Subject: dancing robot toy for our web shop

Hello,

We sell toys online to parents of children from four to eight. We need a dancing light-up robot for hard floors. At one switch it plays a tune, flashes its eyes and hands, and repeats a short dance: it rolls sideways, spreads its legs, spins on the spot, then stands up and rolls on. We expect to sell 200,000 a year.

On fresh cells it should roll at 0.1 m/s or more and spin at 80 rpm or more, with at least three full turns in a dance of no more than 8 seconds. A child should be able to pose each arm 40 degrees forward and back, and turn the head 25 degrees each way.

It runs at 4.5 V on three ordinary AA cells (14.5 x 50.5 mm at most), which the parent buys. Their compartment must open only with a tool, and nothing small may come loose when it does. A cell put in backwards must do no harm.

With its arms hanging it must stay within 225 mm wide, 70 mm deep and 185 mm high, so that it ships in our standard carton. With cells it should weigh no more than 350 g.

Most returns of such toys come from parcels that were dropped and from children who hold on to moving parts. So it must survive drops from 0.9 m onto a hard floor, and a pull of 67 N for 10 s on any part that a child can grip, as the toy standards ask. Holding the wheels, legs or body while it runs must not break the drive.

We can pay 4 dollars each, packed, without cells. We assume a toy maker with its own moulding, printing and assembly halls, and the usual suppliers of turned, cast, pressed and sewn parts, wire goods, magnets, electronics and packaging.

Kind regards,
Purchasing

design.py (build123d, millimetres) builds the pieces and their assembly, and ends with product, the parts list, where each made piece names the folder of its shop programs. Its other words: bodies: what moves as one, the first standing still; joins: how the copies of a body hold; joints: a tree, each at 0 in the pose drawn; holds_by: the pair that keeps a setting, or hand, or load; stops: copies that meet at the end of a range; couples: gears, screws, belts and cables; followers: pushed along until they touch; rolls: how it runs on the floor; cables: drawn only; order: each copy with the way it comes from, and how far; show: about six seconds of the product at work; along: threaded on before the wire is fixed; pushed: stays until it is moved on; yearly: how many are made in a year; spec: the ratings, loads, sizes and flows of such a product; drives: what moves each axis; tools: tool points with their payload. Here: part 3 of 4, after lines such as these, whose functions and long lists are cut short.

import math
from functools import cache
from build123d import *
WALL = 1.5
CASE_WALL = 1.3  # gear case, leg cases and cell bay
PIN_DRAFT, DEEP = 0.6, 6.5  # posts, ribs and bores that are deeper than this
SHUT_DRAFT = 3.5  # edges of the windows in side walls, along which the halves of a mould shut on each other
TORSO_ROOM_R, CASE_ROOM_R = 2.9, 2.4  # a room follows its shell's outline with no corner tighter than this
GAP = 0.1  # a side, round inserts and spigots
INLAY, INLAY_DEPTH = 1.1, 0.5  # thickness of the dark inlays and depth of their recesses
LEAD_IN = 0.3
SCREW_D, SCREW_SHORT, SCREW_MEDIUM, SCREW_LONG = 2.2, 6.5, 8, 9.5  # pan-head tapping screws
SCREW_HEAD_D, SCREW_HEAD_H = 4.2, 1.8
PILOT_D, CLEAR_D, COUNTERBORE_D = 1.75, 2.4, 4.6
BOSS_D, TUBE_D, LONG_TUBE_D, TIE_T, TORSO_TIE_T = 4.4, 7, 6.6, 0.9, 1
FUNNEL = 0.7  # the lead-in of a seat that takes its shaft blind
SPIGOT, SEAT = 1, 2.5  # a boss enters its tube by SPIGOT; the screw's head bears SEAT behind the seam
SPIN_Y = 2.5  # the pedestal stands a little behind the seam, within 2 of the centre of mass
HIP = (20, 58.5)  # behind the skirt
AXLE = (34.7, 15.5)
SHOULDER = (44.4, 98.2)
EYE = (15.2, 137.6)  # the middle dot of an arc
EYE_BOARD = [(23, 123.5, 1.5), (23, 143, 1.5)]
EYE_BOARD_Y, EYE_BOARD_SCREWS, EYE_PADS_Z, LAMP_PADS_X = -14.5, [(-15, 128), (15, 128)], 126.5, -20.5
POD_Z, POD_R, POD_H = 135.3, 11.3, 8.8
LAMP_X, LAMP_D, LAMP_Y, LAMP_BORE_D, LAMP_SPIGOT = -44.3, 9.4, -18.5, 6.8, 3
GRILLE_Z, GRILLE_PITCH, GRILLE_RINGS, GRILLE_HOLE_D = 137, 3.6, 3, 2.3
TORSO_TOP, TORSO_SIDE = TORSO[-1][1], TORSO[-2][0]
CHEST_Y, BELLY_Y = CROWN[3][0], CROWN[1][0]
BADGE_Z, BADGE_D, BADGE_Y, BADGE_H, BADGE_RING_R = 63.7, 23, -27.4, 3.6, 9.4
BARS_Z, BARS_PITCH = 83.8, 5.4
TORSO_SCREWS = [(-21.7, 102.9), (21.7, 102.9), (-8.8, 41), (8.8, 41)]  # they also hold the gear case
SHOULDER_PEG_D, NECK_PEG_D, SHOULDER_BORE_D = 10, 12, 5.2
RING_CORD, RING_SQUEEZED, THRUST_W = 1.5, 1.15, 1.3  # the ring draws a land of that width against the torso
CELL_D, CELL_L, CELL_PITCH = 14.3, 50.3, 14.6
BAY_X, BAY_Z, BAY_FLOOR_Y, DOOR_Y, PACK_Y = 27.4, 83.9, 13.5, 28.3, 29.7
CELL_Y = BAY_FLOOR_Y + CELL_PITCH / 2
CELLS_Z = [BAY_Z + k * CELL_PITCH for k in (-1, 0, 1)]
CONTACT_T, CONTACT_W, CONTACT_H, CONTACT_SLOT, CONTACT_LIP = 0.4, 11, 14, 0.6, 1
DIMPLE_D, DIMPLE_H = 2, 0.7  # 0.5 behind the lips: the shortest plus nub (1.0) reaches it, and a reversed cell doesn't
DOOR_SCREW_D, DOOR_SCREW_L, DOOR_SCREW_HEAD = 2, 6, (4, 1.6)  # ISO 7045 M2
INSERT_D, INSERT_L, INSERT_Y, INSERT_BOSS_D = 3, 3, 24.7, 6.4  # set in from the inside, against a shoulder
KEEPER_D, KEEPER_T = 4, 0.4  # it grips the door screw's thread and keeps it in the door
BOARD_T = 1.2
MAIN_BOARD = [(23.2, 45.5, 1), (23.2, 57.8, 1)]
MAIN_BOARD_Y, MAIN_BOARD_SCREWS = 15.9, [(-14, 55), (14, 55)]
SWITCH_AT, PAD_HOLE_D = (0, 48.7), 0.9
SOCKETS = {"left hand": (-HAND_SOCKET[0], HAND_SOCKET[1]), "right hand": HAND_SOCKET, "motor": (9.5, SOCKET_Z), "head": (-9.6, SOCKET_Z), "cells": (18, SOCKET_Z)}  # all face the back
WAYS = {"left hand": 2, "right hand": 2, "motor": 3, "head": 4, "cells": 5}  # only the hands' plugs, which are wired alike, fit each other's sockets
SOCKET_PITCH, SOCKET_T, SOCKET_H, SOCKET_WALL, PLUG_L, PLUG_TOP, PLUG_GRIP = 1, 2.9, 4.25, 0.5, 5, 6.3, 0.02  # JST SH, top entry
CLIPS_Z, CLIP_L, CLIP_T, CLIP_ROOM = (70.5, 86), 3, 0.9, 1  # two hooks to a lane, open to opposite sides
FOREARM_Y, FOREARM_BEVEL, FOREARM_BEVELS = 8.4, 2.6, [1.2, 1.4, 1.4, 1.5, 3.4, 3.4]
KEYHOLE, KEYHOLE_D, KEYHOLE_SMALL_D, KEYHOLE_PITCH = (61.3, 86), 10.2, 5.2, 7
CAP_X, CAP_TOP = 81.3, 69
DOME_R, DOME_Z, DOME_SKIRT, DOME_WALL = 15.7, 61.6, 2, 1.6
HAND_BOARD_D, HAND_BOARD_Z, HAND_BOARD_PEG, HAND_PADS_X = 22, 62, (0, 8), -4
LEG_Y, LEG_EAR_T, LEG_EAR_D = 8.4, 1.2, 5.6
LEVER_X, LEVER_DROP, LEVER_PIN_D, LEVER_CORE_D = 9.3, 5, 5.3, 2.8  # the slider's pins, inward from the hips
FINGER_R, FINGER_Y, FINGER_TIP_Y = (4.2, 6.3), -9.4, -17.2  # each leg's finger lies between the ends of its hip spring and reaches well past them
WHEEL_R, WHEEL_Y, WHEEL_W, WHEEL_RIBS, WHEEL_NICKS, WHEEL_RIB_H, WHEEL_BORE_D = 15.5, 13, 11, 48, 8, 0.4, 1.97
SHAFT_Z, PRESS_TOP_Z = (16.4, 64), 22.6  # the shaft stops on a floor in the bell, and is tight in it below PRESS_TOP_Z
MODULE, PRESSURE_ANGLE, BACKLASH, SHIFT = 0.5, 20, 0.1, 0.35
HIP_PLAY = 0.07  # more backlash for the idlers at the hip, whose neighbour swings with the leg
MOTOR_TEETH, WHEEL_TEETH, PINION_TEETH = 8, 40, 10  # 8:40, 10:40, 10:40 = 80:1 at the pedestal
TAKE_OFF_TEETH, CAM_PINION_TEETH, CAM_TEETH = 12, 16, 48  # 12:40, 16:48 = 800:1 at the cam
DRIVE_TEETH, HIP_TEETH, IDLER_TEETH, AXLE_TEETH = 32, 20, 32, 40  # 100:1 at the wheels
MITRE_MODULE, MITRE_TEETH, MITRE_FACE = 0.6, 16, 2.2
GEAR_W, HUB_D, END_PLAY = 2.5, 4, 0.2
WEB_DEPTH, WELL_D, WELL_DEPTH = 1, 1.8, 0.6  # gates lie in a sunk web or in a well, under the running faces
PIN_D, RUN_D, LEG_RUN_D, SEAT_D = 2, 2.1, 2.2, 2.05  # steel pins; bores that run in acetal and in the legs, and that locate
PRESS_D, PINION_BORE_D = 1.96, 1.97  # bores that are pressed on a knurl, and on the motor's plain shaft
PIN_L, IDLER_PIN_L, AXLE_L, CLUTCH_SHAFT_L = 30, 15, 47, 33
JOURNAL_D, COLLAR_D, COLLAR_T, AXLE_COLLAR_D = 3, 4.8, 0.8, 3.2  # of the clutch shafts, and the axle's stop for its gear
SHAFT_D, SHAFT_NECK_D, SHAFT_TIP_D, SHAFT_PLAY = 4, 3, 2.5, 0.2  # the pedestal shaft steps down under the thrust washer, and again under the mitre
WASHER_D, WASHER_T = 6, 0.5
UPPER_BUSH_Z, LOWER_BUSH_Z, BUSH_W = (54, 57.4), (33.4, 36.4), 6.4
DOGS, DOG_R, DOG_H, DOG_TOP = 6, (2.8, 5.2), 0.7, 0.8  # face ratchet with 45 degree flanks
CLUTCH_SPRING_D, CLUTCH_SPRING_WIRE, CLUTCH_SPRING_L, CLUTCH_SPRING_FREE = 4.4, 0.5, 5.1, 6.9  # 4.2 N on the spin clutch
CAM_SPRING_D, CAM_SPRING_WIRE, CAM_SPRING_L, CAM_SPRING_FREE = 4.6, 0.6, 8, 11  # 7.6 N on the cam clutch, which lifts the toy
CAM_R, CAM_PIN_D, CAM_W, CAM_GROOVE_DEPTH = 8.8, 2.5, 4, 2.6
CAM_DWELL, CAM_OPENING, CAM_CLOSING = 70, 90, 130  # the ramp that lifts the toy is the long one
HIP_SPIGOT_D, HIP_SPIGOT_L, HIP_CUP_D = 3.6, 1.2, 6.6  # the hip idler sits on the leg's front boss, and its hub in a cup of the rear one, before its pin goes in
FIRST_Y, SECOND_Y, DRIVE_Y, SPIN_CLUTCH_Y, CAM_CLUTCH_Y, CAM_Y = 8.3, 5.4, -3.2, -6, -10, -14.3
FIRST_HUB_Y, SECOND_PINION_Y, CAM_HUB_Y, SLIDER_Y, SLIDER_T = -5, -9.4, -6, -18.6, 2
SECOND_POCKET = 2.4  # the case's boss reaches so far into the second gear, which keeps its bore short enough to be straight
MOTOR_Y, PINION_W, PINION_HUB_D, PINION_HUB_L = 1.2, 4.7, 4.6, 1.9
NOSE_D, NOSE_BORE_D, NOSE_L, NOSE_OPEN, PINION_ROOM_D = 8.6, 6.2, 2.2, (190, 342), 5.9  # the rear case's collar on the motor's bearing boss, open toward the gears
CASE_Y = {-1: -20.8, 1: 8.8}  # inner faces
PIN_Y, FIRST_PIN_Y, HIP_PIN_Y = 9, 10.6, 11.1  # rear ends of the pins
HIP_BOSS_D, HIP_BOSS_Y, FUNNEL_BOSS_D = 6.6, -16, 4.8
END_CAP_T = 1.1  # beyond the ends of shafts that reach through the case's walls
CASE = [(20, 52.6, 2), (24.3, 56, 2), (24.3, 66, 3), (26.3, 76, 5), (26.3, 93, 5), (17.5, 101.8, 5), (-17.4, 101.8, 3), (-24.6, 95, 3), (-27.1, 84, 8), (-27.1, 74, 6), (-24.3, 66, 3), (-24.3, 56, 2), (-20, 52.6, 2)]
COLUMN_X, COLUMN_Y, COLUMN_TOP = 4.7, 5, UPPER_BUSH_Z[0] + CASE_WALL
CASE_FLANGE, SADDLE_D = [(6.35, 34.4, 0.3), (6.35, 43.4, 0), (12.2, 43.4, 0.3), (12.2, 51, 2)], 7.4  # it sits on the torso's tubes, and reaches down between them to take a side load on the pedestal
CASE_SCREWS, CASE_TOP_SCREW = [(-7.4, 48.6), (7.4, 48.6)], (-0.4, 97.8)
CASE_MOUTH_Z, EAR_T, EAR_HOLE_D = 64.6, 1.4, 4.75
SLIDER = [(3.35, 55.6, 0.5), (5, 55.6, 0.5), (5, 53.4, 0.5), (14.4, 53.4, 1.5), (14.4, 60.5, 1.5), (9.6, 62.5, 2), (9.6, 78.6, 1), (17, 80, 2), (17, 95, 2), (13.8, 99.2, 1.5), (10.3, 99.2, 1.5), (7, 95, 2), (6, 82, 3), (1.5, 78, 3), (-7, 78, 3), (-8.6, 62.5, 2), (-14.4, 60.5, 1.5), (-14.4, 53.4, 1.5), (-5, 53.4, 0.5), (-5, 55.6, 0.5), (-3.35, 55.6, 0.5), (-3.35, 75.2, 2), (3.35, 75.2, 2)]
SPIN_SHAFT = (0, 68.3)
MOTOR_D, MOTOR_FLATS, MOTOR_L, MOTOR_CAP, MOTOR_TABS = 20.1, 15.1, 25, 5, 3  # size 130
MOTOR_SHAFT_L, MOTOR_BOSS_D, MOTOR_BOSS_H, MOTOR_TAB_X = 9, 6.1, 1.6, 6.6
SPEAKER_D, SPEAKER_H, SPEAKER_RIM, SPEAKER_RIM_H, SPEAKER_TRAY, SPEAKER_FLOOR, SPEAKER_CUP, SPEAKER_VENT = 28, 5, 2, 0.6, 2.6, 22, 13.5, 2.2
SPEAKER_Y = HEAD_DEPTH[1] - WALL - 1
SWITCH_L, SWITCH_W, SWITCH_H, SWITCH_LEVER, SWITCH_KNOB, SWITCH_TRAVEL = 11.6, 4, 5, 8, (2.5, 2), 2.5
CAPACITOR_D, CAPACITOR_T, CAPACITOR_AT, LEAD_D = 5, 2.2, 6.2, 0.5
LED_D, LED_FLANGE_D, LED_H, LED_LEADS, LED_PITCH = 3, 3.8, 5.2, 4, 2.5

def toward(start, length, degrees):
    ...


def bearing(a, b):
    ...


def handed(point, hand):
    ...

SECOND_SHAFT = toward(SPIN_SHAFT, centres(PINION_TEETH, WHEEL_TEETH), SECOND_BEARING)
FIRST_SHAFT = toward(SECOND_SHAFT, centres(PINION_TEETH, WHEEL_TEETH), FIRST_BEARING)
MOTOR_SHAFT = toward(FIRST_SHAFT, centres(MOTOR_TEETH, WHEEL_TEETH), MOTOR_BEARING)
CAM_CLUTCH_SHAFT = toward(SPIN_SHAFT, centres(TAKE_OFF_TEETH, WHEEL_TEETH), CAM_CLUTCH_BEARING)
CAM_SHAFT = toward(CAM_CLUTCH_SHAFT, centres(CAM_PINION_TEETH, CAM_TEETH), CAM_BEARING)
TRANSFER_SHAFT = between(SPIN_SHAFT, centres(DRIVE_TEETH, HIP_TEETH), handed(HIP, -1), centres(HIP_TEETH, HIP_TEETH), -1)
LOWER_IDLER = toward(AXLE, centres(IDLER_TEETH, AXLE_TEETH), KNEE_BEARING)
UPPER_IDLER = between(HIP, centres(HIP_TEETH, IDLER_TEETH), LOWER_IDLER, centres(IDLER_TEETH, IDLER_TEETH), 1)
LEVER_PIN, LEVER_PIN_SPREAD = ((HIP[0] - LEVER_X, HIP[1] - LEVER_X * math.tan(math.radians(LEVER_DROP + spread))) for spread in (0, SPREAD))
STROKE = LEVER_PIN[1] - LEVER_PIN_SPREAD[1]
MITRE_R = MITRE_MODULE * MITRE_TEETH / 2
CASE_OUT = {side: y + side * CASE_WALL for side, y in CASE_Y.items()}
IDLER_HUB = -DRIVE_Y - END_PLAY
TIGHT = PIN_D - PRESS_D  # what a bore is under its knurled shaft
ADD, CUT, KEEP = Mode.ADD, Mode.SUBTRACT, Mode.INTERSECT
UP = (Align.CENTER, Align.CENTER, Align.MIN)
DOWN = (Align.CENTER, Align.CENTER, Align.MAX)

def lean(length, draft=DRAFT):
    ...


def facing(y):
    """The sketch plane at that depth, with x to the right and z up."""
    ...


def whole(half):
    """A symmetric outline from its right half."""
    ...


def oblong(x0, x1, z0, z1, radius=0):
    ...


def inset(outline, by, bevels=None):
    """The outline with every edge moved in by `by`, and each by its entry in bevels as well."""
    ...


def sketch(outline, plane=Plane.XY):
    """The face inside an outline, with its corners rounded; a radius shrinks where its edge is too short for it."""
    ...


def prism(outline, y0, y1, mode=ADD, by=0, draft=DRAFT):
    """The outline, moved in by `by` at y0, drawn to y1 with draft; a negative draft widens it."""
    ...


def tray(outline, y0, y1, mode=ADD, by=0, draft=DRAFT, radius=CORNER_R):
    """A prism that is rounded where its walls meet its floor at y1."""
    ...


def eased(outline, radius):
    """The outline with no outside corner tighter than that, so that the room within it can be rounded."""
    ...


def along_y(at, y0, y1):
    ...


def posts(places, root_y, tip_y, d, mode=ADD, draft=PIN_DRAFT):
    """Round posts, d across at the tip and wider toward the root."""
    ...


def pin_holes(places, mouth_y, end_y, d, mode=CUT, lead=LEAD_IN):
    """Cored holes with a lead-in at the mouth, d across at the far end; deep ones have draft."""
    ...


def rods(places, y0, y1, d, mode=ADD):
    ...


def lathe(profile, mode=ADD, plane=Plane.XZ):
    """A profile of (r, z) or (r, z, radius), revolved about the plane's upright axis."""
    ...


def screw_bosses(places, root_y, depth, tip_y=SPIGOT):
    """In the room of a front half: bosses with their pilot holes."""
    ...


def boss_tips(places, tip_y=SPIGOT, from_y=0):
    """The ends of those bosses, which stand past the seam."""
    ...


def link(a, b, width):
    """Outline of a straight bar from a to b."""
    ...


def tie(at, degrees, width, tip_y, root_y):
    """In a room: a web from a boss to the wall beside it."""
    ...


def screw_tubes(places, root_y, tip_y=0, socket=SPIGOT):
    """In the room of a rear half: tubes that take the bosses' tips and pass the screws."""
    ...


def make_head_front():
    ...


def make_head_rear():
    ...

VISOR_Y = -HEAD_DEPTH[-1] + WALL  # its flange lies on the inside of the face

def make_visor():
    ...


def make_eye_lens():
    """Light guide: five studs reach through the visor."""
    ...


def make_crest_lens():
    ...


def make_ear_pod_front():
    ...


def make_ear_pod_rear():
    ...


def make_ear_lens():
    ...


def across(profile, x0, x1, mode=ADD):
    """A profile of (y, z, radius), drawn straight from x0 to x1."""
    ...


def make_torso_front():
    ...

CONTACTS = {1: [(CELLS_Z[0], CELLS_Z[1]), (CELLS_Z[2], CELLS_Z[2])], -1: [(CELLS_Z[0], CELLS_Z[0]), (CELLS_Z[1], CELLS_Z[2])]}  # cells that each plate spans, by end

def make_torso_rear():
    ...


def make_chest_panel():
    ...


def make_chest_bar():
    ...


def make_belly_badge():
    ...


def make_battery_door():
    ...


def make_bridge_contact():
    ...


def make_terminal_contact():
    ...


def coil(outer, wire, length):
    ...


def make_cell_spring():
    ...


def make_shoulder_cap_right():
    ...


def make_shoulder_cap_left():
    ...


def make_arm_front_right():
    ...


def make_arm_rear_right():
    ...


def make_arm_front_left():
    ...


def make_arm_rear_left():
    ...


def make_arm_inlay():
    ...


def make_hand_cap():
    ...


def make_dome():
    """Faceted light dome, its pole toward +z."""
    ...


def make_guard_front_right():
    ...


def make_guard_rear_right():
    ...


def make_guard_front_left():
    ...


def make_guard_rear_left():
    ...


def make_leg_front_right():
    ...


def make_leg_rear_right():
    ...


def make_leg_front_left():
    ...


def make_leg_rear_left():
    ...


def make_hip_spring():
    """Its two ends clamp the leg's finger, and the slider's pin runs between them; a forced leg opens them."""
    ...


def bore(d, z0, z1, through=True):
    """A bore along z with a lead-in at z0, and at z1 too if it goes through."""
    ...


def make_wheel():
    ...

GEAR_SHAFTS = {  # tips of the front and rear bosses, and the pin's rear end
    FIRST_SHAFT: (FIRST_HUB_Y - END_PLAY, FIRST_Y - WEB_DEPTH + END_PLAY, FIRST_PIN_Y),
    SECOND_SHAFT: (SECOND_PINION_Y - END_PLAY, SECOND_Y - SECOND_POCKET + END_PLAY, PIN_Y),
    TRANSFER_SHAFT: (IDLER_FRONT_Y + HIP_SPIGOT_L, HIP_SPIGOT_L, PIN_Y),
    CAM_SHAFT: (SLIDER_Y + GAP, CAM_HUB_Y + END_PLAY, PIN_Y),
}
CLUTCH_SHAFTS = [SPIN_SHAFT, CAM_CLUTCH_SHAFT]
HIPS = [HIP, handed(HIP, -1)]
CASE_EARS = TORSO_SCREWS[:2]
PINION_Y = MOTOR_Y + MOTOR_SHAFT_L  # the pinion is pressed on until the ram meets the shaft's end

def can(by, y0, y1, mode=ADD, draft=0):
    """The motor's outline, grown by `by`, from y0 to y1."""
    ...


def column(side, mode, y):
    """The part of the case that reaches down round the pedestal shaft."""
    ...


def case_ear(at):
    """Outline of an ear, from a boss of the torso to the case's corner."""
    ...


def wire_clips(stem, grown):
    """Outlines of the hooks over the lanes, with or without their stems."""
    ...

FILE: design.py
@cache
def motor_collar():
    """It pilots the motor's bearing boss and holds the can down; it is open where it has to pass the gears."""
    opening = [(*toward(MOTOR_SHAFT, r, angle), 0) for r, angle in ((0, 0), (NOSE_D, NOSE_OPEN[0]), (NOSE_D, sum(NOSE_OPEN) / 2), (NOSE_D, NOSE_OPEN[1]))]
    with BuildPart() as collar:
        posts([MOTOR_SHAFT], CASE_Y[1] + 0.5, MOTOR_Y, NOSE_D)
        prism(opening, MOTOR_Y, CASE_Y[1] + 0.5, CUT, draft=PIN_DRAFT)
        posts([SECOND_SHAFT], MOTOR_Y, CASE_Y[1] + 0.5, MODULE * (WHEEL_TEETH + 3), CUT)
        pin_holes([MOTOR_SHAFT], MOTOR_Y, MOTOR_Y + NOSE_L, NOSE_BORE_D)
        posts([MOTOR_SHAFT], MOTOR_Y, PINION_Y + 2 * END_PLAY, PINION_ROOM_D, CUT)
    return collar.part


def case_notch(side):
    """The cavity reaches the column here, and forms the underside of the upper bush."""
    start, end = SPIN_Y + side * COLUMN_Y, CASE_OUT[side] + side
    shut, free = (-lean(end - start, draft) for draft in (SHUT_DRAFT, PIN_DRAFT))
    outline = whole([(COLUMN_X + 0.2, 45, 0), (COLUMN_X + 0.2, COLUMN_TOP, 0), (BUSH_W / 2 - 0.3, COLUMN_TOP, 0), (BUSH_W / 2 - 0.3, UPPER_BUSH_Z[0] + 0.05, 0)])
    with BuildPart() as notch:
        loft([sketch(outline, facing(start)), sketch(inset(outline, 0, [shut, shut, free, free, free, shut, shut, free]), facing(end))], ruled=True)
    return notch.part


def case_mouth(side):
    """Open for the legs and their springs; it widens toward the seam."""
    low = CASE[0][1] + lean(CASE_Y[side] - SPIN_Y, PIN_DRAFT) - GAP / 2
    with BuildPart() as mouth:
        prism(oblong(-30, 30, low, CASE_MOUTH_Z), CASE_Y[side], SPIN_Y - side * 0.1, draft=-SHUT_DRAFT)
    return mouth.part


@cache
def case_skin(side):
    outer = CASE_OUT[side]
    with BuildPart() as skin:
        prism(CASE, SPIN_Y, outer, draft=PIN_DRAFT)
        add(case_notch(side), mode=CUT)
        column(side, ADD, SPIN_Y)
        prism(whole(CASE_FLANGE), SPIN_Y, SPIN_Y + side * EAR_T)
        posts(TORSO_SCREWS[2:], SPIN_Y + side * (EAR_T + 1), SPIN_Y - side, SADDLE_D - 0.05, CUT)
        if side < 0:
            for at in CASE_EARS:  # the core reaches down behind each ear
                prism(case_ear(at), outer, SPIN_Y, draft=-SHUT_DRAFT)
            posts(CASE_SCREWS, SPIN_Y, SPIN_Y - 6.5, BOSS_D)
            posts(CLUTCH_SHAFTS, outer + 1, PIN_Y - CLUTCH_SHAFT_L - END_CAP_T, HUB_D + 0.2)
            posts([CASE_TOP_SCREW], outer - 1, SPIN_Y - SCREW_MEDIUM - CASE_WALL, CLEAR_D - 0.2, CUT)  # cores the boss
        else:
            posts(CASE_SCREWS, SPIN_Y, SPIN_Y + SEAT, TUBE_D - 0.6)
            for places, end, d in ((HIPS, HIP_PIN_Y, HUB_D), ([FIRST_SHAFT], FIRST_PIN_Y, HUB_D), ([MOTOR_SHAFT], PINION_Y + LEAD_IN, NOSE_D - 0.4)):
                posts(places, outer - 1, end + END_CAP_T, d)
            posts([CASE_TOP_SCREW], outer + 1, SPIN_Y + SEAT, COUNTERBORE_D, CUT)
            posts(MAIN_BOARD_SCREWS, outer - 1, MAIN_BOARD_Y - BOARD_T, BOSS_D)
            pin_holes(MAIN_BOARD_SCREWS, MAIN_BOARD_Y - BOARD_T, CASE_Y[1] - 0.1, PILOT_D)
            for clip in wire_clips(CLIP_T + 0.1, 0):
                prism(clip, outer - 0.1, outer + CLIP_ROOM + CLIP_T)
    return skin.part


@cache
def case_room(side):
    past, inner, outer = SPIN_Y - side * 0.1, CASE_Y[side], CASE_OUT[side]
    with BuildPart() as room:
        tray(eased(CASE, CASE_ROOM_R), past, inner, by=CASE_WALL, draft=PIN_DRAFT)
        add(case_mouth(side))
        column(side, CUT, past)
        prism(oblong(-BUSH_W / 2 + 0.2, BUSH_W / 2 - 0.2, *UPPER_BUSH_Z), past, outer, CUT, draft=-PIN_DRAFT)  # the upper bush, which also guides the slider
        tray(oblong(CASE_WALL - COLUMN_X, COLUMN_X - CASE_WALL, LOWER_BUSH_Z[1], UPPER_BUSH_Z[0]), past, SPIN_Y + side * (COLUMN_Y - CASE_WALL), draft=PIN_DRAFT)
        for (low, high), d in ((LOWER_BUSH_Z, SHAFT_D), (UPPER_BUSH_Z, SHAFT_NECK_D)):
            with Locations((0, SPIN_Y, low - 1)):
                Cylinder((d + SHAFT_PLAY) / 2, high - low + 2, align=UP)
        for at, (*tips, end) in GEAR_SHAFTS.items():
            posts([at], outer, tips[side > 0], HUB_D - 0.1 * (side > 0), CUT)
            pin_holes([at], tips[side > 0], end - PIN_L * (side < 0) + side * GAP, SEAT_D, ADD)
        if side < 0:
            posts(CLUTCH_SHAFTS, outer, SLIDER_Y, HUB_D, CUT)
            pin_holes(CLUTCH_SHAFTS, SLIDER_Y, PIN_Y - CLUTCH_SHAFT_L - GAP, RUN_D, ADD)
            posts(HIPS, outer, HIP_BOSS_Y, HIP_BOSS_D, CUT)
            pin_holes(HIPS, HIP_BOSS_Y, HIP_PIN_Y - PIN_L - GAP, SEAT_D, ADD)
            step = MOTOR_Y - MOTOR_L + MOTOR_CAP - GAP
            for angle in (35, 90, 180, 235, 285):  # the motor's cradle
                prism(link(toward(MOTOR_SHAFT, 6, angle), toward(MOTOR_SHAFT, 10.6 if 60 < angle % 180 < 120 else 12.2, angle), 1.1), MOTOR_Y, outer, CUT, draft=-PIN_DRAFT)
            can(0.03, step, past, ADD, 0.5)
            can(GAP - 0.5, outer - 1, step + 1)
            tie(CASE_TOP_SCREW, 90, 3.4, SPIN_Y - 0.5, outer)
            screw_bosses([CASE_TOP_SCREW], outer, SCREW_MEDIUM + SPIGOT, SPIN_Y + SPIGOT)
            rods(CASE_SCREWS, past, SPIN_Y - 7, PILOT_D)
            with BuildPart(mode=Mode.PRIVATE) as behind_ears:
                rods(CASE_EARS, past, inner, 2 * TUBE_D + 2)
                prism(CASE, past, inner, CUT, draft=-PIN_DRAFT)
            add(behind_ears.part)
            pin_holes(CASE_EARS, inner, outer - 0.1, EAR_HOLE_D, ADD)
        else:
            for places, tip, end, d in ((CLUTCH_SHAFTS, SECOND_Y + 2 * END_PLAY, PIN_Y, RUN_D), (HIPS, LEG_Y + END_PLAY, HIP_PIN_Y, SEAT_D)):
                posts(places, outer, tip, FUNNEL_BOSS_D, CUT)
                pin_holes(places, tip, end + GAP, d, ADD, FUNNEL)
            add(motor_collar(), mode=CUT)
            posts([MOTOR_SHAFT], MOTOR_Y, PINION_Y + 2 * END_PLAY, PINION_ROOM_D)
            for window in wire_clips(0, 2 * GAP):  # the core forms the hooks' undersides
                prism(window, inner - 0.1, outer + CLIP_ROOM)
            screw_tubes([CASE_TOP_SCREW], outer, SPIN_Y)
            pin_holes(CASE_SCREWS, SPIN_Y, SPIN_Y + SPIGOT, BOSS_D + 2 * GAP, ADD)
            rods(CASE_SCREWS, past, SPIN_Y + SEAT + 0.1, CLEAR_D)
    return room.part


def make_gear_case_front():
    with BuildPart() as case:
        add(case_skin(-1))
        add(case_room(-1), mode=CUT)
        boss_tips([CASE_TOP_SCREW, *CASE_SCREWS], SPIN_Y + SPIGOT, SPIN_Y)
    return case.part


def make_gear_case_rear():
    with BuildPart() as case:
        add(case_skin(1))
        add(case_room(1), mode=CUT)
        add(motor_collar())
        for at in (TRANSFER_SHAFT, CAM_SHAFT):  # these bosses stand past the seam, and pilot the case on their pins
            posts([at], SPIN_Y, GEAR_SHAFTS[at][1], HUB_D - 0.1)
            pin_holes([at], GEAR_SHAFTS[at][1], PIN_Y + GAP, SEAT_D)
    return case.part


# ---- Gears, each along z, which points to the front, with a tooth on +x
def flank(teeth, shift, module, thinner=0):
    """Radius and half angle of an involute tooth at its root, its base, midway and its tip."""
    pressure, pitch = math.radians(PRESSURE_ANGLE), module * teeth / 2
    base, root, tip = pitch * math.cos(pressure), pitch + module * (shift - 1.25), pitch + module * (shift + (0.9 if shift > 0 else 1))
    involute = lambda angle: math.tan(angle) - angle
    thickness = module * (math.pi / 2 + 2 * shift * math.tan(pressure)) - BACKLASH / 2 - thinner
    half = lambda r: math.degrees(thickness / (2 * pitch) + involute(pressure) - involute(math.acos(min(base / r, 1))))
    low = max(base, root) if base > root + 0.08 else root
    return [(r, half(r)) for r in sorted({root, low, (low + tip) / 2, tip})]


def toothed(teeth, side_points, z):
    """A wheel's outline from the points of one flank."""
    edges, at = [], lambda r, angle: Vector(*toward((0, 0), r, angle), z)
    for k in range(teeth):
        rising, falling = ([at(r, 360 * k / teeth + way * half) for r, half in side_points] for way in (-1, 1))
        for points in (rising, falling):
            edges += [Edge.make_three_point_arc(*points[-3:]), *[Edge.make_line(*points[:2])] * (len(points) == 4)]
        edges += [Edge.make_line(rising[-1], falling[-1]), Edge.make_line(falling[0], at(side_points[0][0], 360 * (k + 1) / teeth - side_points[0][1]))]
    return Face(Wire(edges))


def spur(teeth, z0, z1, shift=0, thinner=0):
    extrude(toothed(teeth, flank(teeth, shift, MODULE, thinner), z0), z1 - z0, dir=(0, 0, 1))


def hub(z0, z1, d=HUB_D):
    """A sleeve from z0, d across at z1."""
    lathe([(0, z0), (d / 2 + lean(z1 - z0, PIN_DRAFT), z0), (d / 2, z1), (0, z1)])


def web(teeth, inner_r, z, way):
    """Thins a wheel between hub and rim, from its face at z; without a hub it is a dish."""
    r, floor = MODULE * teeth / 2 - 2.2, z + way * WEB_DEPTH
    lathe([(inner_r, z), (inner_r and inner_r + 0.1, floor), (r - 0.1, floor), (r, z)], CUT)


def gate_well(at, z, way, d=WELL_D):
    """A dimple in the face at z, in which the gate's pip stays."""
    with Locations(Plane((*at, z), z_dir=(0, 0, way))):
        Cone(d / 2, d / 2 - 0.2, WELL_DEPTH, align=UP, mode=CUT)


def mitre():
    """Mitre teeth with their cone's apex at the origin and their back toward +z."""
    virtual, cone, slant = MITRE_TEETH * math.sqrt(2), MITRE_R * math.sqrt(2), math.sqrt(0.5)
    points = [(MITRE_R + (r - cone) * slant, MITRE_R - (r - cone) * slant, half / slant) for r, half in flank(virtual, 0, MITRE_MODULE)]
    toe, heel = MITRE_R - MITRE_FACE * slant, MITRE_R + 0.6
    with BuildPart() as teeth:
        loft([toothed(MITRE_TEETH, [(r * z / high, half) for r, high, half in points], z) for z in (toe, heel)], ruled=True)
        Cylinder(points[-1][0], heel, align=UP, mode=KEEP)
    add(teeth.part)
    return toe, heel

def dogs(z, way, mode):
    """Ratchet ridges on the face at z, or the grooves that take them."""
    more = 0.2 * (mode == CUT)
    ridge = [(-DOG_TOP / 2 - DOG_H, z, 0), (DOG_TOP / 2 + DOG_H, z, 0), (DOG_TOP / 2, z + way * DOG_H, 0), (-DOG_TOP / 2, z + way * DOG_H, 0)]
    with BuildPart() as dog:
        across(ridge, DOG_R[0] - more, DOG_R[1] + more)
    with PolarLocations(0, DOGS):
        add(dog.part, mode=mode)


def make_motor_pinion():
    """Its plain hub carries the grip, and backs the thin ring under the teeth."""
    with BuildPart() as gear:
        spur(MOTOR_TEETH, 0, PINION_W, SHIFT)
        hub(PINION_W, PINION_W + PINION_HUB_L, PINION_HUB_D)
        bore(PINION_BORE_D, 0, PINION_W + PINION_HUB_L)
    return gear.part


def make_first_gear():
    """Dished, so that the case's boss reaches into it. Its bore is straight under the teeth, and has draft only in the hub beyond."""
    top, length = FIRST_Y - SECOND_Y + GEAR_W + 0.5, FIRST_Y - FIRST_HUB_Y
    middle = (WEB_DEPTH + length) / 2
    with BuildPart() as gear:
        spur(WHEEL_TEETH, 0, GEAR_W, -SHIFT)
        spur(PINION_TEETH, GEAR_W, top, SHIFT)
        hub(top, length, HUB_D - 0.2)
        web(WHEEL_TEETH, 0, 0, 1)
        bore(RUN_D, WEB_DEPTH, length)
        lathe([(0, middle), (RUN_D / 2, middle), (RUN_D / 2 + lean(length - middle, PIN_DRAFT), length), (0, length)], CUT)
    return gear.part


def make_second_gear():
    stem, length = SECOND_Y - SPIN_CLUTCH_Y - 0.4, SECOND_Y - SECOND_PINION_Y
    with BuildPart() as gear:
        spur(WHEEL_TEETH, 0, GEAR_W, -SHIFT)
        hub(GEAR_W, stem, 6.3)
        spur(PINION_TEETH, stem, length, SHIFT)
        web(WHEEL_TEETH, 0, 0, 1)
        bore(HUB_D + 0.3, WEB_DEPTH, SECOND_POCKET, False)
        bore(RUN_D, SECOND_POCKET, length)
    return gear.part


SPIN_CLUTCH_L = SPIN_CLUTCH_Y - CAM_CLUTCH_Y + GEAR_W
CAM_PINION_L = CAM_CLUTCH_Y - GEAR_W - SLIDER_Y - END_PLAY
SPIN_WELL, CAM_WELL = toward((0, 0), sum(DOG_R) / 2, 180 / DOGS), (0, CAM_R / 2)


def make_spin_clutch_wheel():
    with BuildPart() as gear:
        spur(WHEEL_TEETH, 0, GEAR_W, -SHIFT)
        spur(TAKE_OFF_TEETH, GEAR_W, SPIN_CLUTCH_L, SHIFT)
        dogs(0, 1, CUT)
        gate_well(SPIN_WELL, 0, 1)
        web(WHEEL_TEETH, 5.8, GEAR_W, -1)
        bore(JOURNAL_D + RUN_D - PIN_D, 0, SPIN_CLUTCH_L)
    return gear.part


def make_drive_gear():
    """Mitre for the pedestal, spur for the wheels and the clutch's ridges, in one."""
    face = SPIN_Y - SPIN_CLUTCH_Y
    with BuildPart() as gear:
        toe, heel = mitre()
        hub(SPIN_Y - DRIVE_Y, heel, 2 * MITRE_R + 1)
        spur(DRIVE_TEETH, SPIN_Y - DRIVE_Y, face)
        dogs(face, 1, ADD)
        bore(PRESS_D, toe, face)
    return gear.part


def make_pedestal_mitre():
    """Its bore is blind, and stops on the shaft's end."""
    length = SPIN_SHAFT[1] - UPPER_BUSH_Z[1] - GAP
    with BuildPart() as gear:
        _, heel = mitre()
        hub(heel, length, 6)
        bore(SHAFT_TIP_D - TIGHT, length, SPIN_SHAFT[1] - SHAFT_Z[1], False)
    return gear.part


def make_cam_clutch_wheel():
    with BuildPart() as gear:
        spur(WHEEL_TEETH, 0, GEAR_W, -SHIFT)
        dogs(GEAR_W, -1, CUT)
        web(WHEEL_TEETH, 5.8, 0, 1)
        bore(JOURNAL_D + RUN_D - PIN_D, 0, GEAR_W)
    return gear.part


def make_cam_pinion():
    with BuildPart() as gear:
        hub(0, EAR_T, 2 * DOG_R[1] + 1)
        spur(CAM_PINION_TEETH, EAR_T, CAM_PINION_L - WELL_DEPTH, SHIFT)
        hub(CAM_PINION_L - WELL_DEPTH, CAM_PINION_L)  # it runs on this, and the gate lies beside it
        dogs(0, -1, ADD)
        bore(PRESS_D, 0, CAM_PINION_L)
    return gear.part


def cam_wall(offset, z):
    """One wall of the cam's groove: a high and a low dwell, joined by harmonic ramps. The cam turns clockwise, as seen from the front."""
    def point(angle, part=0, ramp=1):
        r = CAM_R - STROKE * (1 - math.cos(math.pi * part)) / 2
        slope = -STROKE * math.pi * math.sin(math.pi * part) / (2 * math.radians(ramp))
        return Vector(*toward(toward((0, 0), r, 90 + angle), offset, 90 + angle - math.degrees(math.atan2(slope, r))), z)

    ramps = [[point(math.copysign(CAM_DWELL / 2, ramp) + ramp * k / 16, k / 16, ramp) for k in range(17)] for ramp in (CAM_OPENING, -CAM_CLOSING)]
    dwells = [Edge.make_three_point_arc(ramps[0][end], middle, ramps[1][end]) for end, middle in ((0, point(0)), (-1, point(CAM_OPENING + CAM_DWELL, 1)))]
    return Face(Wire([*dwells, *(Edge.make_spline(points) for points in ramps)]))


def make_cam_wheel():
    half, floor, tail = CAM_PIN_D / 2 + GAP, CAM_W - CAM_GROOVE_DEPTH, CAM_Y - CAM_HUB_Y
    with BuildPart() as cam:
        spur(CAM_TEETH, 0, CAM_W, -SHIFT)
        extrude(cam_wall(half, floor), CAM_GROOVE_DEPTH, dir=(0, 0, 1), mode=CUT)
        extrude(cam_wall(-half, floor), CAM_GROOVE_DEPTH, dir=(0, 0, 1))
        hub(0, tail)
        gate_well(CAM_WELL, CAM_W, -1)
        bore(RUN_D, tail, CAM_W)
    return cam.part


def make_slider():
    """Forked plate: the cam moves its upper pin, and the two lower ones swing the legs by their hip springs."""
    pins, tip = [LEVER_PIN, handed(LEVER_PIN, -1)], -LEG_Y - LEAD_IN
    with BuildPart() as slider:
        with BuildSketch(facing(SLIDER_Y)):
            add(sketch(SLIDER))
            with Locations((CAM_SHAFT[0], CAM_SHAFT[1] + STROKE / 2)):
                SlotCenterToCenter(STROKE, HUB_D + 2.5 * GAP, rotation=90, mode=CUT)
        extrude(amount=SLIDER_T)
        rods([toward(CAM_SHAFT, CAM_R, 90)], SLIDER_Y, CAM_Y - CAM_W + CAM_GROOVE_DEPTH - END_PLAY, CAM_PIN_D)
        chamfer(slider.edges().group_by(Axis.Y)[-1], LEAD_IN)
        posts(pins, SLIDER_Y, tip, LEVER_PIN_D)
        chamfer(slider.edges().group_by(Axis.Y)[-1], 2 * LEAD_IN)
        posts(pins, SLIDER_Y - SLIDER_T, tip - CASE_WALL, LEVER_CORE_D, CUT)
    return slider.part


def idler(teeth, bore_d, hub_l):
    with BuildPart() as gear:
        spur(teeth, 0, GEAR_W)
        hub(0, -hub_l, HUB_D + 0.4)
        web(teeth, 2.6, GEAR_W, -1)
        bore(bore_d, -hub_l, GEAR_W)
    return gear.part


def make_hip_idler():
    """A pocket in its face and a spigot on its hub keep it on the hip's axis."""
    rear, floor = -IDLER_HUB - HIP_SPIGOT_L, GEAR_W - HIP_SPIGOT_L
    with BuildPart() as gear:
        spur(HIP_TEETH, 0, GEAR_W, 0, HIP_PLAY)
        hub(0, rear, HIP_SPIGOT_D)
        bore(BOSS_D + 2 * GAP, GEAR_W, floor, False)
        bore(RUN_D, rear, floor)
    return gear.part


def make_leg_idler():
    return idler(IDLER_TEETH, RUN_D, IDLER_HUB)


def make_axle_gear():
    return idler(AXLE_TEETH, PRESS_D, IDLER_HUB - COLLAR_T)


def make_clutch_spring():
    return coil(CLUTCH_SPRING_D, CLUTCH_SPRING_WIRE, CLUTCH_SPRING_L)


def make_cam_clutch_spring():
    return coil(CAM_SPRING_D, CAM_SPRING_WIRE, CAM_SPRING_L)


# ---- Steel pins
def pin_profile(d, z0, z1, collar=()):
    r = d / 2
    return [(0, z0), (r - LEAD_IN, z0), (r, z0 + LEAD_IN), *collar, (r, z1 - LEAD_IN), (r - LEAD_IN, z1), (0, z1)]


def clutch_profile(step_y, seat_y):
    """The pressed gear stops on the journal's step, and the spring seats on the collar at its other end."""
    step, seat = PIN_Y - step_y, PIN_Y - seat_y
    back = seat + math.copysign(COLLAR_T, seat - step)
    corners = [(PIN_D / 2, step), (JOURNAL_D / 2, step), (JOURNAL_D / 2, seat), (COLLAR_D / 2, seat), (COLLAR_D / 2, back), (PIN_D / 2, back)]
    return pin_profile(PIN_D, 0, CLUTCH_SHAFT_L, corners if seat > step else corners[::-1])


WASHER_Z, NECK_TOP_Z = UPPER_BUSH_Z[0] - WASHER_T, UPPER_BUSH_Z[1] - 0.2
CLUTCH_PROFILE = clutch_profile(SPIN_CLUTCH_Y, SPIN_CLUTCH_Y - SPIN_CLUTCH_L - CLUTCH_SPRING_L)
CAM_CLUTCH_PROFILE = clutch_profile(CAM_CLUTCH_Y - GEAR_W, CAM_CLUTCH_Y + CAM_SPRING_L)
AXLE_PROFILE = pin_profile(PIN_D, -AXLE_L / 2, AXLE_L / 2, [(PIN_D / 2, END_PLAY), (AXLE_COLLAR_D / 2, END_PLAY), (AXLE_COLLAR_D / 2, END_PLAY + COLLAR_T), (PIN_D / 2, END_PLAY + COLLAR_T)])
PEDESTAL_SHAFT = [*pin_profile(SHAFT_D, *SHAFT_Z)[:3], (SHAFT_D / 2, WASHER_Z), (SHAFT_NECK_D / 2, WASHER_Z), (SHAFT_NECK_D / 2, NECK_TOP_Z), (SHAFT_TIP_D / 2, NECK_TOP_Z + 0.5), *pin_profile(SHAFT_TIP_D, *SHAFT_Z)[3:]]


def pin(profile):
    with BuildPart() as steel:
        lathe(profile)
    return steel.part


def make_gear_pin():
    return pin(pin_profile(PIN_D, 0, PIN_L))


def make_clutch_shaft():
    """Knurled under the drive gear."""
    return pin(CLUTCH_PROFILE)


def make_cam_clutch_shaft():
    """Knurled under the cam pinion."""
    return pin(CAM_CLUTCH_PROFILE)


def make_idler_pin():
    return pin(pin_profile(PIN_D, -IDLER_PIN_L / 2, IDLER_PIN_L / 2))


def make_axle():
    """Knurled under the wheels, and under the gear, which stops on its collar."""
    return pin(AXLE_PROFILE)


def make_pedestal_shaft():
    """Knurled at both ends; the thrust washer passes the thinner upper knurl, and carries the toy's weight on the first step."""
    return pin(PEDESTAL_SHAFT)


# ---- Boards, bare
MAIN_BOARD_Z = (MAIN_BOARD[0][1] + MAIN_BOARD[1][1]) / 2
EYE_BOARD_Z = (EYE_BOARD[0][1] + EYE_BOARD[1][1]) / 2
BOARD_OUTLINES = {name: [(x, z - middle, radius) for x, z, radius in whole(half)] for name, half, middle in (("main", MAIN_BOARD, MAIN_BOARD_Z), ("eye", EYE_BOARD, EYE_BOARD_Z))}
BOARD_HOLES = {"main": [(x, MAIN_BOARD_Z - z) for x, z in MAIN_BOARD_SCREWS], "eye": [(x, z - EYE_BOARD_Z) for x, z in EYE_BOARD_SCREWS], "hand": [(0, 0), (HAND_BOARD_PEG[0], -HAND_BOARD_PEG[1])]}
SWITCH_PADS = [(SWITCH_AT[0] + k * SWITCH_TRAVEL, MAIN_BOARD_Z - SWITCH_AT[1]) for k in (-1, 0, 1)]
EYE_PADS = [(k * LED_PITCH / 2, EYE_PADS_Z - EYE_BOARD_Z) for k in (-1, 1)]
LAMP_PADS = [(LAMP_PADS_X, POD_Z - EYE_BOARD_Z + k * LED_PITCH / 2) for k in (-1, 1)]
HAND_PADS = [(HAND_PADS_X, k * LED_PITCH / 2) for k in (-1, 1)]
BOARD_PADS = {"main": SWITCH_PADS, "eye": EYE_PADS + LAMP_PADS, "hand": HAND_PADS}


def board(name):
    with BuildPart() as bare:
        with BuildSketch():
            if name in BOARD_OUTLINES:
                add(sketch(BOARD_OUTLINES[name]))
            else:
                Circle(HAND_BOARD_D / 2)
            with Locations(*BOARD_HOLES[name]):
                Circle(CLEAR_D / 2, mode=CUT)
            with Locations(*BOARD_PADS[name]):
                Circle(PAD_HOLE_D / 2, mode=CUT)
        extrude(amount=BOARD_T)
    return bare.part


def make_main_board():
    return board("main")


def make_eye_board():
    return board("eye")


def make_hand_board():
    return board("hand")


# ---- Bought parts
def cross_recess(top):
    with Locations((0, 0, top)), PolarLocations(0, 2, angular_range=180):
        Box(2.2, 0.5, 2, mode=CUT)


def tapping_screw(length):
    r, head = SCREW_D / 2, SCREW_HEAD_D / 2
    with BuildPart() as screw:
        lathe([(0, -length), (0.2, -length), (r, 0.8 * SCREW_D - length), (r, 0), (head, 0), (head, SCREW_HEAD_H, 0.9), (0, SCREW_HEAD_H)])
        cross_recess(SCREW_HEAD_H)
    return screw.part


def make_long_screw():
    return tapping_screw(SCREW_LONG)


def make_medium_screw():
    return tapping_screw(SCREW_MEDIUM)


def make_short_screw():
    return tapping_screw(SCREW_SHORT)


def make_door_screw():
    r, head, high = DOOR_SCREW_D / 2, DOOR_SCREW_HEAD[0] / 2, DOOR_SCREW_HEAD[1]
    with BuildPart() as screw:
        lathe([(0, -DOOR_SCREW_L), (r - 0.25, -DOOR_SCREW_L), (r, 0.25 - DOOR_SCREW_L), (r, 0), (head, 0), (head, high, 0.8), (0, high)])
        cross_recess(high)
    return screw.part


def make_door_insert():
    with BuildPart() as insert:
        lathe(oblong(DOOR_SCREW_D / 2, INSERT_D / 2, -INSERT_L, 0))
    return insert.part


def make_screw_keeper():
    with BuildPart() as washer:
        lathe(oblong(DOOR_SCREW_D / 2, KEEPER_D / 2, 0, KEEPER_T))
    return washer.part


def o_ring(bore_d):
    with BuildPart() as ring:
        Torus((bore_d + RING_CORD) / 2, RING_CORD / 2)
    return ring.part


def make_shoulder_ring():
    return o_ring(SHOULDER_PEG_D)


def make_neck_ring():
    return o_ring(NECK_PEG_D)


def make_thrust_washer():
    with BuildPart() as washer:
        lathe(oblong(SHAFT_NECK_D / 2 + 0.03, WASHER_D / 2, 0, WASHER_T))
    return washer.part


def make_cell():
    r, shoulder = CELL_D / 2, CELL_L - 1.2
    with BuildPart() as cell:
        lathe([(0, 0), (r, 0, 0.5), (r, shoulder, 0.5), (2.55, shoulder), (2.55, CELL_L), (0, CELL_L)])
    return cell.part


def make_ear_lamp():
    with BuildPart() as lamp:
        lathe([(0, 0), (LED_FLANGE_D / 2, 0), (LED_FLANGE_D / 2, 1), (LED_D / 2, 1), (LED_D / 2, LED_H, LED_D / 2 - 0.05), (0, LED_H)])
        with Locations((-LED_PITCH / 2, 0), (LED_PITCH / 2, 0)):
            Box(0.5, 0.5, LED_LEADS, align=DOWN)
    return lamp.part


def make_motor():
    with BuildPart() as motor:
        for less, top, length in ((0, 0, MOTOR_L - MOTOR_CAP), (1, MOTOR_CAP - MOTOR_L, MOTOR_CAP)):  # the can, then its plastic end cap
            with BuildSketch(Plane.XY.offset(top)):
                Circle((MOTOR_D - less) / 2)
                Rectangle(2 * MOTOR_D, MOTOR_FLATS - less, mode=KEEP)
            extrude(amount=-length)
        fillet(motor.faces().sort_by(Axis.Z)[-1].edges(), 0.9)
        Cylinder(MOTOR_BOSS_D / 2, MOTOR_BOSS_H, align=UP)
        Cylinder(PIN_D / 2 + 0.02, 2 * MOTOR_BOSS_H + 2, mode=CUT)
        with Locations((0, 0, -MOTOR_L)):
            Cylinder(MOTOR_BOSS_D / 2, MOTOR_TABS / 2, align=DOWN)
            with Locations((-MOTOR_TAB_X, 0), (MOTOR_TAB_X, 0)):
                Box(0.4, 2, MOTOR_TABS, align=DOWN)
    return motor.part


def make_motor_shaft():
    with BuildPart() as shaft:
        lathe([(0, -MOTOR_BOSS_H - 0.9), (PIN_D / 2, -MOTOR_BOSS_H - 0.9), (PIN_D / 2, MOTOR_SHAFT_L - 0.2), (PIN_D / 2 - 0.2, MOTOR_SHAFT_L), (0, MOTOR_SHAFT_L)])
    return shaft.part


def make_motor_capacitor():
    """It lies on the motor's end cap, with a lead to each terminal."""
    z, x = -MOTOR_L - CAPACITOR_T / 2 - LEAD_IN, MOTOR_TAB_X - 0.2 - LEAD_D / 2
    with BuildPart() as capacitor:
        with Locations((0, CAPACITOR_AT, z)):
            Cylinder(CAPACITOR_D / 2, CAPACITOR_T)
        fillet(capacitor.edges().filter_by(GeomType.CIRCLE), 0.6)
        for hand in (1, -1):
            with BuildLine() as lead:
                FilletPolyline((hand, CAPACITOR_AT, z), (hand * x, CAPACITOR_AT - 2, z), (hand * x, -0.4, z), radius=1)
            with BuildSketch(Plane(lead.line @ 0, z_dir=lead.line % 0)):
                Circle(LEAD_D / 2)
            sweep()
    return capacitor.part


def make_speaker_basket():
    a, b, g = SPEAKER_D / 2 - SPEAKER_RIM - 0.8, SPEAKER_FLOOR / 2, -SPEAKER_RIM_H
    with BuildPart() as basket:
        lathe([(0, -SPEAKER_TRAY), (b, -SPEAKER_TRAY), (a, g), (SPEAKER_D / 2, g), (SPEAKER_D / 2, g - 0.5), (a + 0.5, g - 0.5), (b + 0.4, -SPEAKER_TRAY - 0.5), (0, -SPEAKER_TRAY - 0.5)])
        with PolarLocations((SPEAKER_CUP + SPEAKER_FLOOR) / 4, 6):
            Hole(SPEAKER_VENT / 2)
        lathe([(0, -SPEAKER_H), (SPEAKER_CUP / 2, -SPEAKER_H, 0.5), (SPEAKER_CUP / 2, -SPEAKER_TRAY), (0, -SPEAKER_TRAY)])  # the magnet in its cup
    return basket.part


def make_speaker_cone():
    a, g, c, low = SPEAKER_D / 2 - SPEAKER_RIM - 0.02, -SPEAKER_RIM_H, SPEAKER_CUP * 0.36, 0.6 - SPEAKER_TRAY
    curve = [(a, g), (a - 2.7, g), (c, low), (0, low + c / 4)]
    with BuildPart() as cone:
        lathe([*curve, *((r, z + 0.25) for r, z in reversed(curve))])
    return cone.part


def make_speaker_gasket():
    with BuildPart() as gasket:
        lathe(oblong(SPEAKER_D / 2 - SPEAKER_RIM, SPEAKER_D / 2, -SPEAKER_RIM_H, 0))
    return gasket.part


SPEAKER_PADS = [(way * SPEAKER_CUP / 10, -(SPEAKER_FLOOR + SPEAKER_CUP) / 4, -SPEAKER_TRAY - 1.1) for way in (-1, 1)]


def make_speaker_terminals():
    with BuildPart() as terminals:
        with Locations((0, *SPEAKER_PADS[0][1:])):
            Box(SPEAKER_CUP * 0.38, (SPEAKER_FLOOR - SPEAKER_CUP) / 2 - 0.6, 0.6, align=UP)
        with Locations(*SPEAKER_PADS):
            Cylinder(1.1, 0.2, align=DOWN)
    return terminals.part


def make_switch():
    with BuildPart() as body:
        Box(SWITCH_L - 0.4, SWITCH_W - 0.4, SWITCH_H, align=UP)
        with Locations((0, 0, SWITCH_H)):
            Box(SWITCH_L, SWITCH_W, SWITCH_H - 0.8, align=DOWN)
            Box(SWITCH_KNOB[0] + SWITCH_TRAVEL + 0.2, SWITCH_KNOB[1] + 0.2, 2, mode=CUT)
        with Locations(*((k * SWITCH_TRAVEL, 0, -1.2) for k in (-1, 0, 1))):
            Box(0.6, 0.4, 4)
    return body.part


def make_switch_lever():
    with BuildPart() as lever:
        with Locations((-SWITCH_TRAVEL / 2, 0, SWITCH_H - 0.95)):
            Box(*SWITCH_KNOB, SWITCH_LEVER + 0.95, align=UP)
    return lever.part


def plug_nose(pins):
    """Section of a plug inside its socket; two cut corners key it."""
    x, y = (pins + 2) * SOCKET_PITCH / 2 - SOCKET_WALL, SOCKET_T / 2 - SOCKET_WALL
    return whole([(x, -y, 0), (x, y - SOCKET_WALL, 0), (x - SOCKET_WALL, y, 0)])


def socket(pins):
    with BuildPart() as housing:
        Box((pins + 2) * SOCKET_PITCH, SOCKET_T, SOCKET_H, align=UP)
        extrude(sketch(inset(plug_nose(pins), PLUG_GRIP), Plane.XY.offset(PLUG_TOP - PLUG_L)), PLUG_L, dir=(0, 0, 1), mode=CUT)
    return housing.part


def plug(pins):
    with BuildPart() as housing:
        extrude(sketch(plug_nose(pins), Plane.XY.offset(PLUG_TOP - PLUG_L)), PLUG_L, dir=(0, 0, 1))
        with Locations((0, 0, PLUG_TOP)):
            Box((pins + 2) * SOCKET_PITCH, SOCKET_T - 0.1, PLUG_TOP - SOCKET_H, align=DOWN)
    return housing.part


def make_socket():
    return socket(WAYS["left hand"])


def make_three_way_socket():
    return socket(WAYS["motor"])


def make_head_socket():
    return socket(WAYS["head"])


def make_five_way_socket():
    return socket(WAYS["cells"])


def make_plug():
    return plug(WAYS["left hand"])


def make_three_way_plug():
    return plug(WAYS["motor"])


def make_head_plug():
    return plug(WAYS["head"])


def make_five_way_plug():
    return plug(WAYS["cells"])


# ---- Placing
def forward(at, y, angle=0):
    """At that place and depth, with the piece's z toward the front."""
    return Location(along_y(at, y, y - 1)) * Rot(0, 0, angle)


def backward(at, y):
    return Location(along_y(at, y, y + 1))


def sideways(x, y, z, hand):
    """With the piece's z along x, toward that hand, and its y toward the back."""
    return Location(Plane((x, y, z), x_dir=(0, 0, -hand), z_dir=(hand, 0, 0)))


def meshed(at, teeth, angle, other, other_teeth):
    """The turn that puts the gear at `other` in mesh with this one."""
    line, pitch = bearing(at, other), 360 / other_teeth
    return (line + 180 - (angle - line) * teeth / other_teeth) % pitch - pitch / 2


LEFT_HIP, LEFT_UPPER, LEFT_LOWER, LEFT_AXLE = (handed(at, -1) for at in (HIP, UPPER_IDLER, LOWER_IDLER, AXLE))
SECOND_TURN = meshed(SPIN_SHAFT, WHEEL_TEETH, 0, SECOND_SHAFT, PINION_TEETH)
FIRST_TURN = meshed(SECOND_SHAFT, WHEEL_TEETH, SECOND_TURN, FIRST_SHAFT, PINION_TEETH)
MOTOR_TURN = meshed(FIRST_SHAFT, WHEEL_TEETH, FIRST_TURN, MOTOR_SHAFT, MOTOR_TEETH)
CAM_CLUTCH_TURN = meshed(SPIN_SHAFT, TAKE_OFF_TEETH, 0, CAM_CLUTCH_SHAFT, WHEEL_TEETH)
CAM_TURN = meshed(CAM_CLUTCH_SHAFT, CAM_PINION_TEETH, CAM_CLUTCH_TURN, CAM_SHAFT, CAM_TEETH)
TRANSFER_TURN = meshed(SPIN_SHAFT, DRIVE_TEETH, 0, TRANSFER_SHAFT, HIP_TEETH)
HIP_TURN = meshed(TRANSFER_SHAFT, HIP_TEETH, TRANSFER_TURN, LEFT_HIP, HIP_TEETH)
UPPER_TURN = meshed(LEFT_HIP, HIP_TEETH, HIP_TURN, LEFT_UPPER, IDLER_TEETH)
LOWER_TURN = meshed(LEFT_UPPER, IDLER_TEETH, UPPER_TURN, LEFT_LOWER, IDLER_TEETH)
AXLE_TURN = meshed(LEFT_LOWER, IDLER_TEETH, LOWER_TURN, LEFT_AXLE, AXLE_TEETH)
HANDS = (1, -1)  # "right" and "left" are as seen from the front; odd copies are on the right
CELL_PLUS = (-1, 1, -1)  # the end at which each cell has its plus, from below
PLATE_X = BAY_X - CONTACT_T
RING_DEPTH = WALL + RING_SQUEEZED / 2
LAMP_BASE_Y = LAMP_Y + LAMP_SPIGOT + 1

if __name__ == "__main__":
    wheel, axle, pin_30, idler_pin, hip_idler, leg_idler = make_wheel(), make_axle(), make_gear_pin(), make_idler_pin(), make_hip_idler(), make_leg_idler()
    two_way_socket, two_way_plug = make_socket(), make_plug()
    *two_way_places, three_way_place, head_socket_place, five_way_place = (backward(at, MAIN_BOARD_Y) for at in SOCKETS.values())
    hand_cap, dome, hand_board, inlay, shoulder_ring = make_hand_cap(), make_dome(), make_hand_board(), make_arm_inlay(), make_shoulder_ring()
    eye_lens, chest_bar, cell, cell_spring, bridge, terminal = make_eye_lens(), make_chest_bar(), make_cell(), make_cell_spring(), make_bridge_contact(), make_terminal_contact()
    hip_spring, long_screw, medium_screw, short_screw = make_hip_spring(), make_long_screw(), make_medium_screw(), make_short_screw()
    speaker_place, motor_place, switch_place = Location(Plane((0, SPEAKER_Y, GRILLE_Z), x_dir=(-1, 0, 0), z_dir=(0, 1, 0))), backward(MOTOR_SHAFT, MOTOR_Y), backward(SWITCH_AT, MAIN_BOARD_Y)
    assembly = Compound(children=[
        Location() * make_torso_front(),  # Torso front-1
        Location() * make_torso_rear(),  # Torso rear-1
        Location() * make_chest_panel(),  # Chest panel-1
        *[Pos(0, CHEST_Y + INLAY_DEPTH, BARS_Z + k * BARS_PITCH / 2) * Rot(0, 90 - 90 * k, 0) * chest_bar for k in (1, -1)],  # Chest bar
        forward((0, BADGE_Z), BADGE_Y) * make_belly_badge(),  # Belly badge-1
        Location() * make_battery_door(),  # Battery door-1
        *[sideways(hand * BAY_X, BAY_FLOOR_Y, sum(CONTACTS[hand][hand < 0]) / 2, -hand) * bridge for hand in HANDS],  # Bridge contact
        *[sideways(hand * BAY_X, BAY_FLOOR_Y, CONTACTS[hand][hand > 0][0], -hand) * terminal for hand in HANDS],  # Terminal contact
        *[sideways(-plus * PLATE_X, CELL_Y, z, plus) * cell_spring for z, plus in zip(CELLS_Z, CELL_PLUS)],  # Cell spring
        *[sideways(plus * (PLATE_X - DIMPLE_H - CELL_L), CELL_Y, z, plus) * cell for z, plus in zip(CELLS_Z, CELL_PLUS)],  # Cell
        backward((0, MAIN_BOARD_Z), MAIN_BOARD_Y - BOARD_T) * make_main_board(),  # Main board-1
        switch_place * make_switch(),  # Switch-1
        switch_place * make_switch_lever(),  # Switch lever-1
        *[place * two_way_socket for place in two_way_places],  # Socket
        *[place * two_way_plug for place in two_way_places],  # Plug
        head_socket_place * make_head_socket(),  # Head socket-1
        head_socket_place * make_head_plug(),  # Head plug-1
        three_way_place * make_three_way_socket(),  # Three way socket-1
        three_way_place * make_three_way_plug(),  # Three way plug-1
        five_way_place * make_five_way_socket(),  # Five way socket-1
        five_way_place * make_five_way_plug(),  # Five way plug-1
        Location() * make_head_front(),  # Head front-1
        Location() * make_head_rear(),  # Head rear-1
        Location() * make_visor(),  # Visor-1
        *[Pos(hand * EYE[0], VISOR_Y, EYE[1]) * eye_lens for hand in HANDS],  # Eye lens
        forward((0, EYE_BOARD_Z), EYE_BOARD_Y + BOARD_T) * make_eye_board(),  # Eye board-1
        Location() * make_crest_lens(),  # Crest lens-1
        Location() * make_ear_pod_front(),  # Ear pod front-1
        Location() * make_ear_pod_rear(),  # Ear pod rear-1
        forward((LAMP_X, POD_Z), LAMP_Y) * make_ear_lens(),  # Ear lens-1
        forward((LAMP_X, POD_Z), LAMP_BASE_Y, 90) * make_ear_lamp(),  # Ear lamp-1
        speaker_place * make_speaker_basket(),  # Speaker basket-1
        speaker_place * make_speaker_cone(),  # Speaker cone-1
        speaker_place * make_speaker_gasket(),  # Speaker gasket-1
        speaker_place * make_speaker_terminals(),  # Speaker terminals-1
        Pos(0, 0, TORSO_TOP - RING_DEPTH) * make_neck_ring(),  # Neck ring-1
        Location() * make_shoulder_cap_right(),  # Shoulder cap right-1
        Location() * make_shoulder_cap_left(),  # Shoulder cap left-1
        Location() * make_arm_front_right(),  # Arm front right-1
        Location() * make_arm_front_left(),  # Arm front left-1
        Location() * make_arm_rear_right(),  # Arm rear right-1
        Location() * make_arm_rear_left(),  # Arm rear left-1
        *[Pos(hand * KEYHOLE[0], INLAY_DEPTH - FOREARM_Y, KEYHOLE[1]) * Rot(0, 90 - 90 * hand, 0) * inlay for hand in HANDS],  # Arm inlay
        *[Pos(hand * CAP_X, 0, CAP_TOP) * Rot(0, 0, 90 - 90 * hand) * hand_cap for hand in HANDS],  # Hand cap
        *[Pos(hand * CAP_X, 0, HAND_BOARD_Z) * Rot(180, 0, 90 - 90 * hand) * hand_board for hand in HANDS],  # Hand board
        *[Pos(hand * CAP_X, 0, DOME_Z) * Rot(180, 0, 90 - 90 * hand) * dome for hand in HANDS],  # Dome
        *[sideways(hand * (TORSO_SIDE - RING_DEPTH), 0, SHOULDER[1], hand) * shoulder_ring for hand in HANDS],  # Shoulder ring
        Location() * make_guard_front_right(),  # Guard front right-1
        Location() * make_guard_front_left(),  # Guard front left-1
        Location() * make_guard_rear_right(),  # Guard rear right-1
        Location() * make_guard_rear_left(),  # Guard rear left-1
        Location() * make_leg_front_right(),  # Leg front right-1
        Location() * make_leg_front_left(),  # Leg front left-1
        Location() * make_leg_rear_right(),  # Leg rear right-1
        Location() * make_leg_rear_left(),  # Leg rear left-1
        *[forward(handed(HIP, hand), (FINGER_Y + HIP_BOSS_Y) / 2, 90 + hand * (90 + LEVER_DROP)) * hip_spring for hand in HANDS],  # Hip spring
        *[forward(handed(AXLE, hand), 0) * axle for hand in HANDS],  # Axle

        *[place for hand in HANDS for place in (forward(handed(AXLE, hand), -WHEEL_Y) * wheel, backward(handed(AXLE, hand), WHEEL_Y) * wheel)],  # Wheel
        *[forward(at, 0) * idler_pin for at in (LEFT_UPPER, LEFT_LOWER)],  # Idler pin
        *[forward(at, DRIVE_Y, turn) * leg_idler for at, turn in ((LEFT_UPPER, UPPER_TURN), (LEFT_LOWER, LOWER_TURN))],  # Leg idler
        forward(LEFT_AXLE, DRIVE_Y, AXLE_TURN) * make_axle_gear(),  # Axle gear-1
        Location() * make_gear_case_front(),  # Gear case front-1
        Location() * make_gear_case_rear(),  # Gear case rear-1
        motor_place * make_motor(),  # Motor-1
        motor_place * make_motor_shaft(),  # Motor shaft-1
        motor_place * make_motor_capacitor(),  # Motor capacitor-1
        forward(MOTOR_SHAFT, PINION_Y, MOTOR_TURN) * make_motor_pinion(),  # Motor pinion-1
        forward(FIRST_SHAFT, FIRST_Y, FIRST_TURN) * make_first_gear(),  # First gear-1
        forward(SECOND_SHAFT, SECOND_Y, SECOND_TURN) * make_second_gear(),  # Second gear-1
        forward(SPIN_SHAFT, SPIN_CLUTCH_Y) * make_spin_clutch_wheel(),  # Spin clutch wheel-1
        forward(SPIN_SHAFT, SPIN_Y) * make_drive_gear(),  # Drive gear-1
        forward(CAM_CLUTCH_SHAFT, CAM_CLUTCH_Y, CAM_CLUTCH_TURN) * make_cam_clutch_wheel(),  # Cam clutch wheel-1
        forward(CAM_CLUTCH_SHAFT, CAM_CLUTCH_Y - GEAR_W, CAM_CLUTCH_TURN) * make_cam_pinion(),  # Cam pinion-1
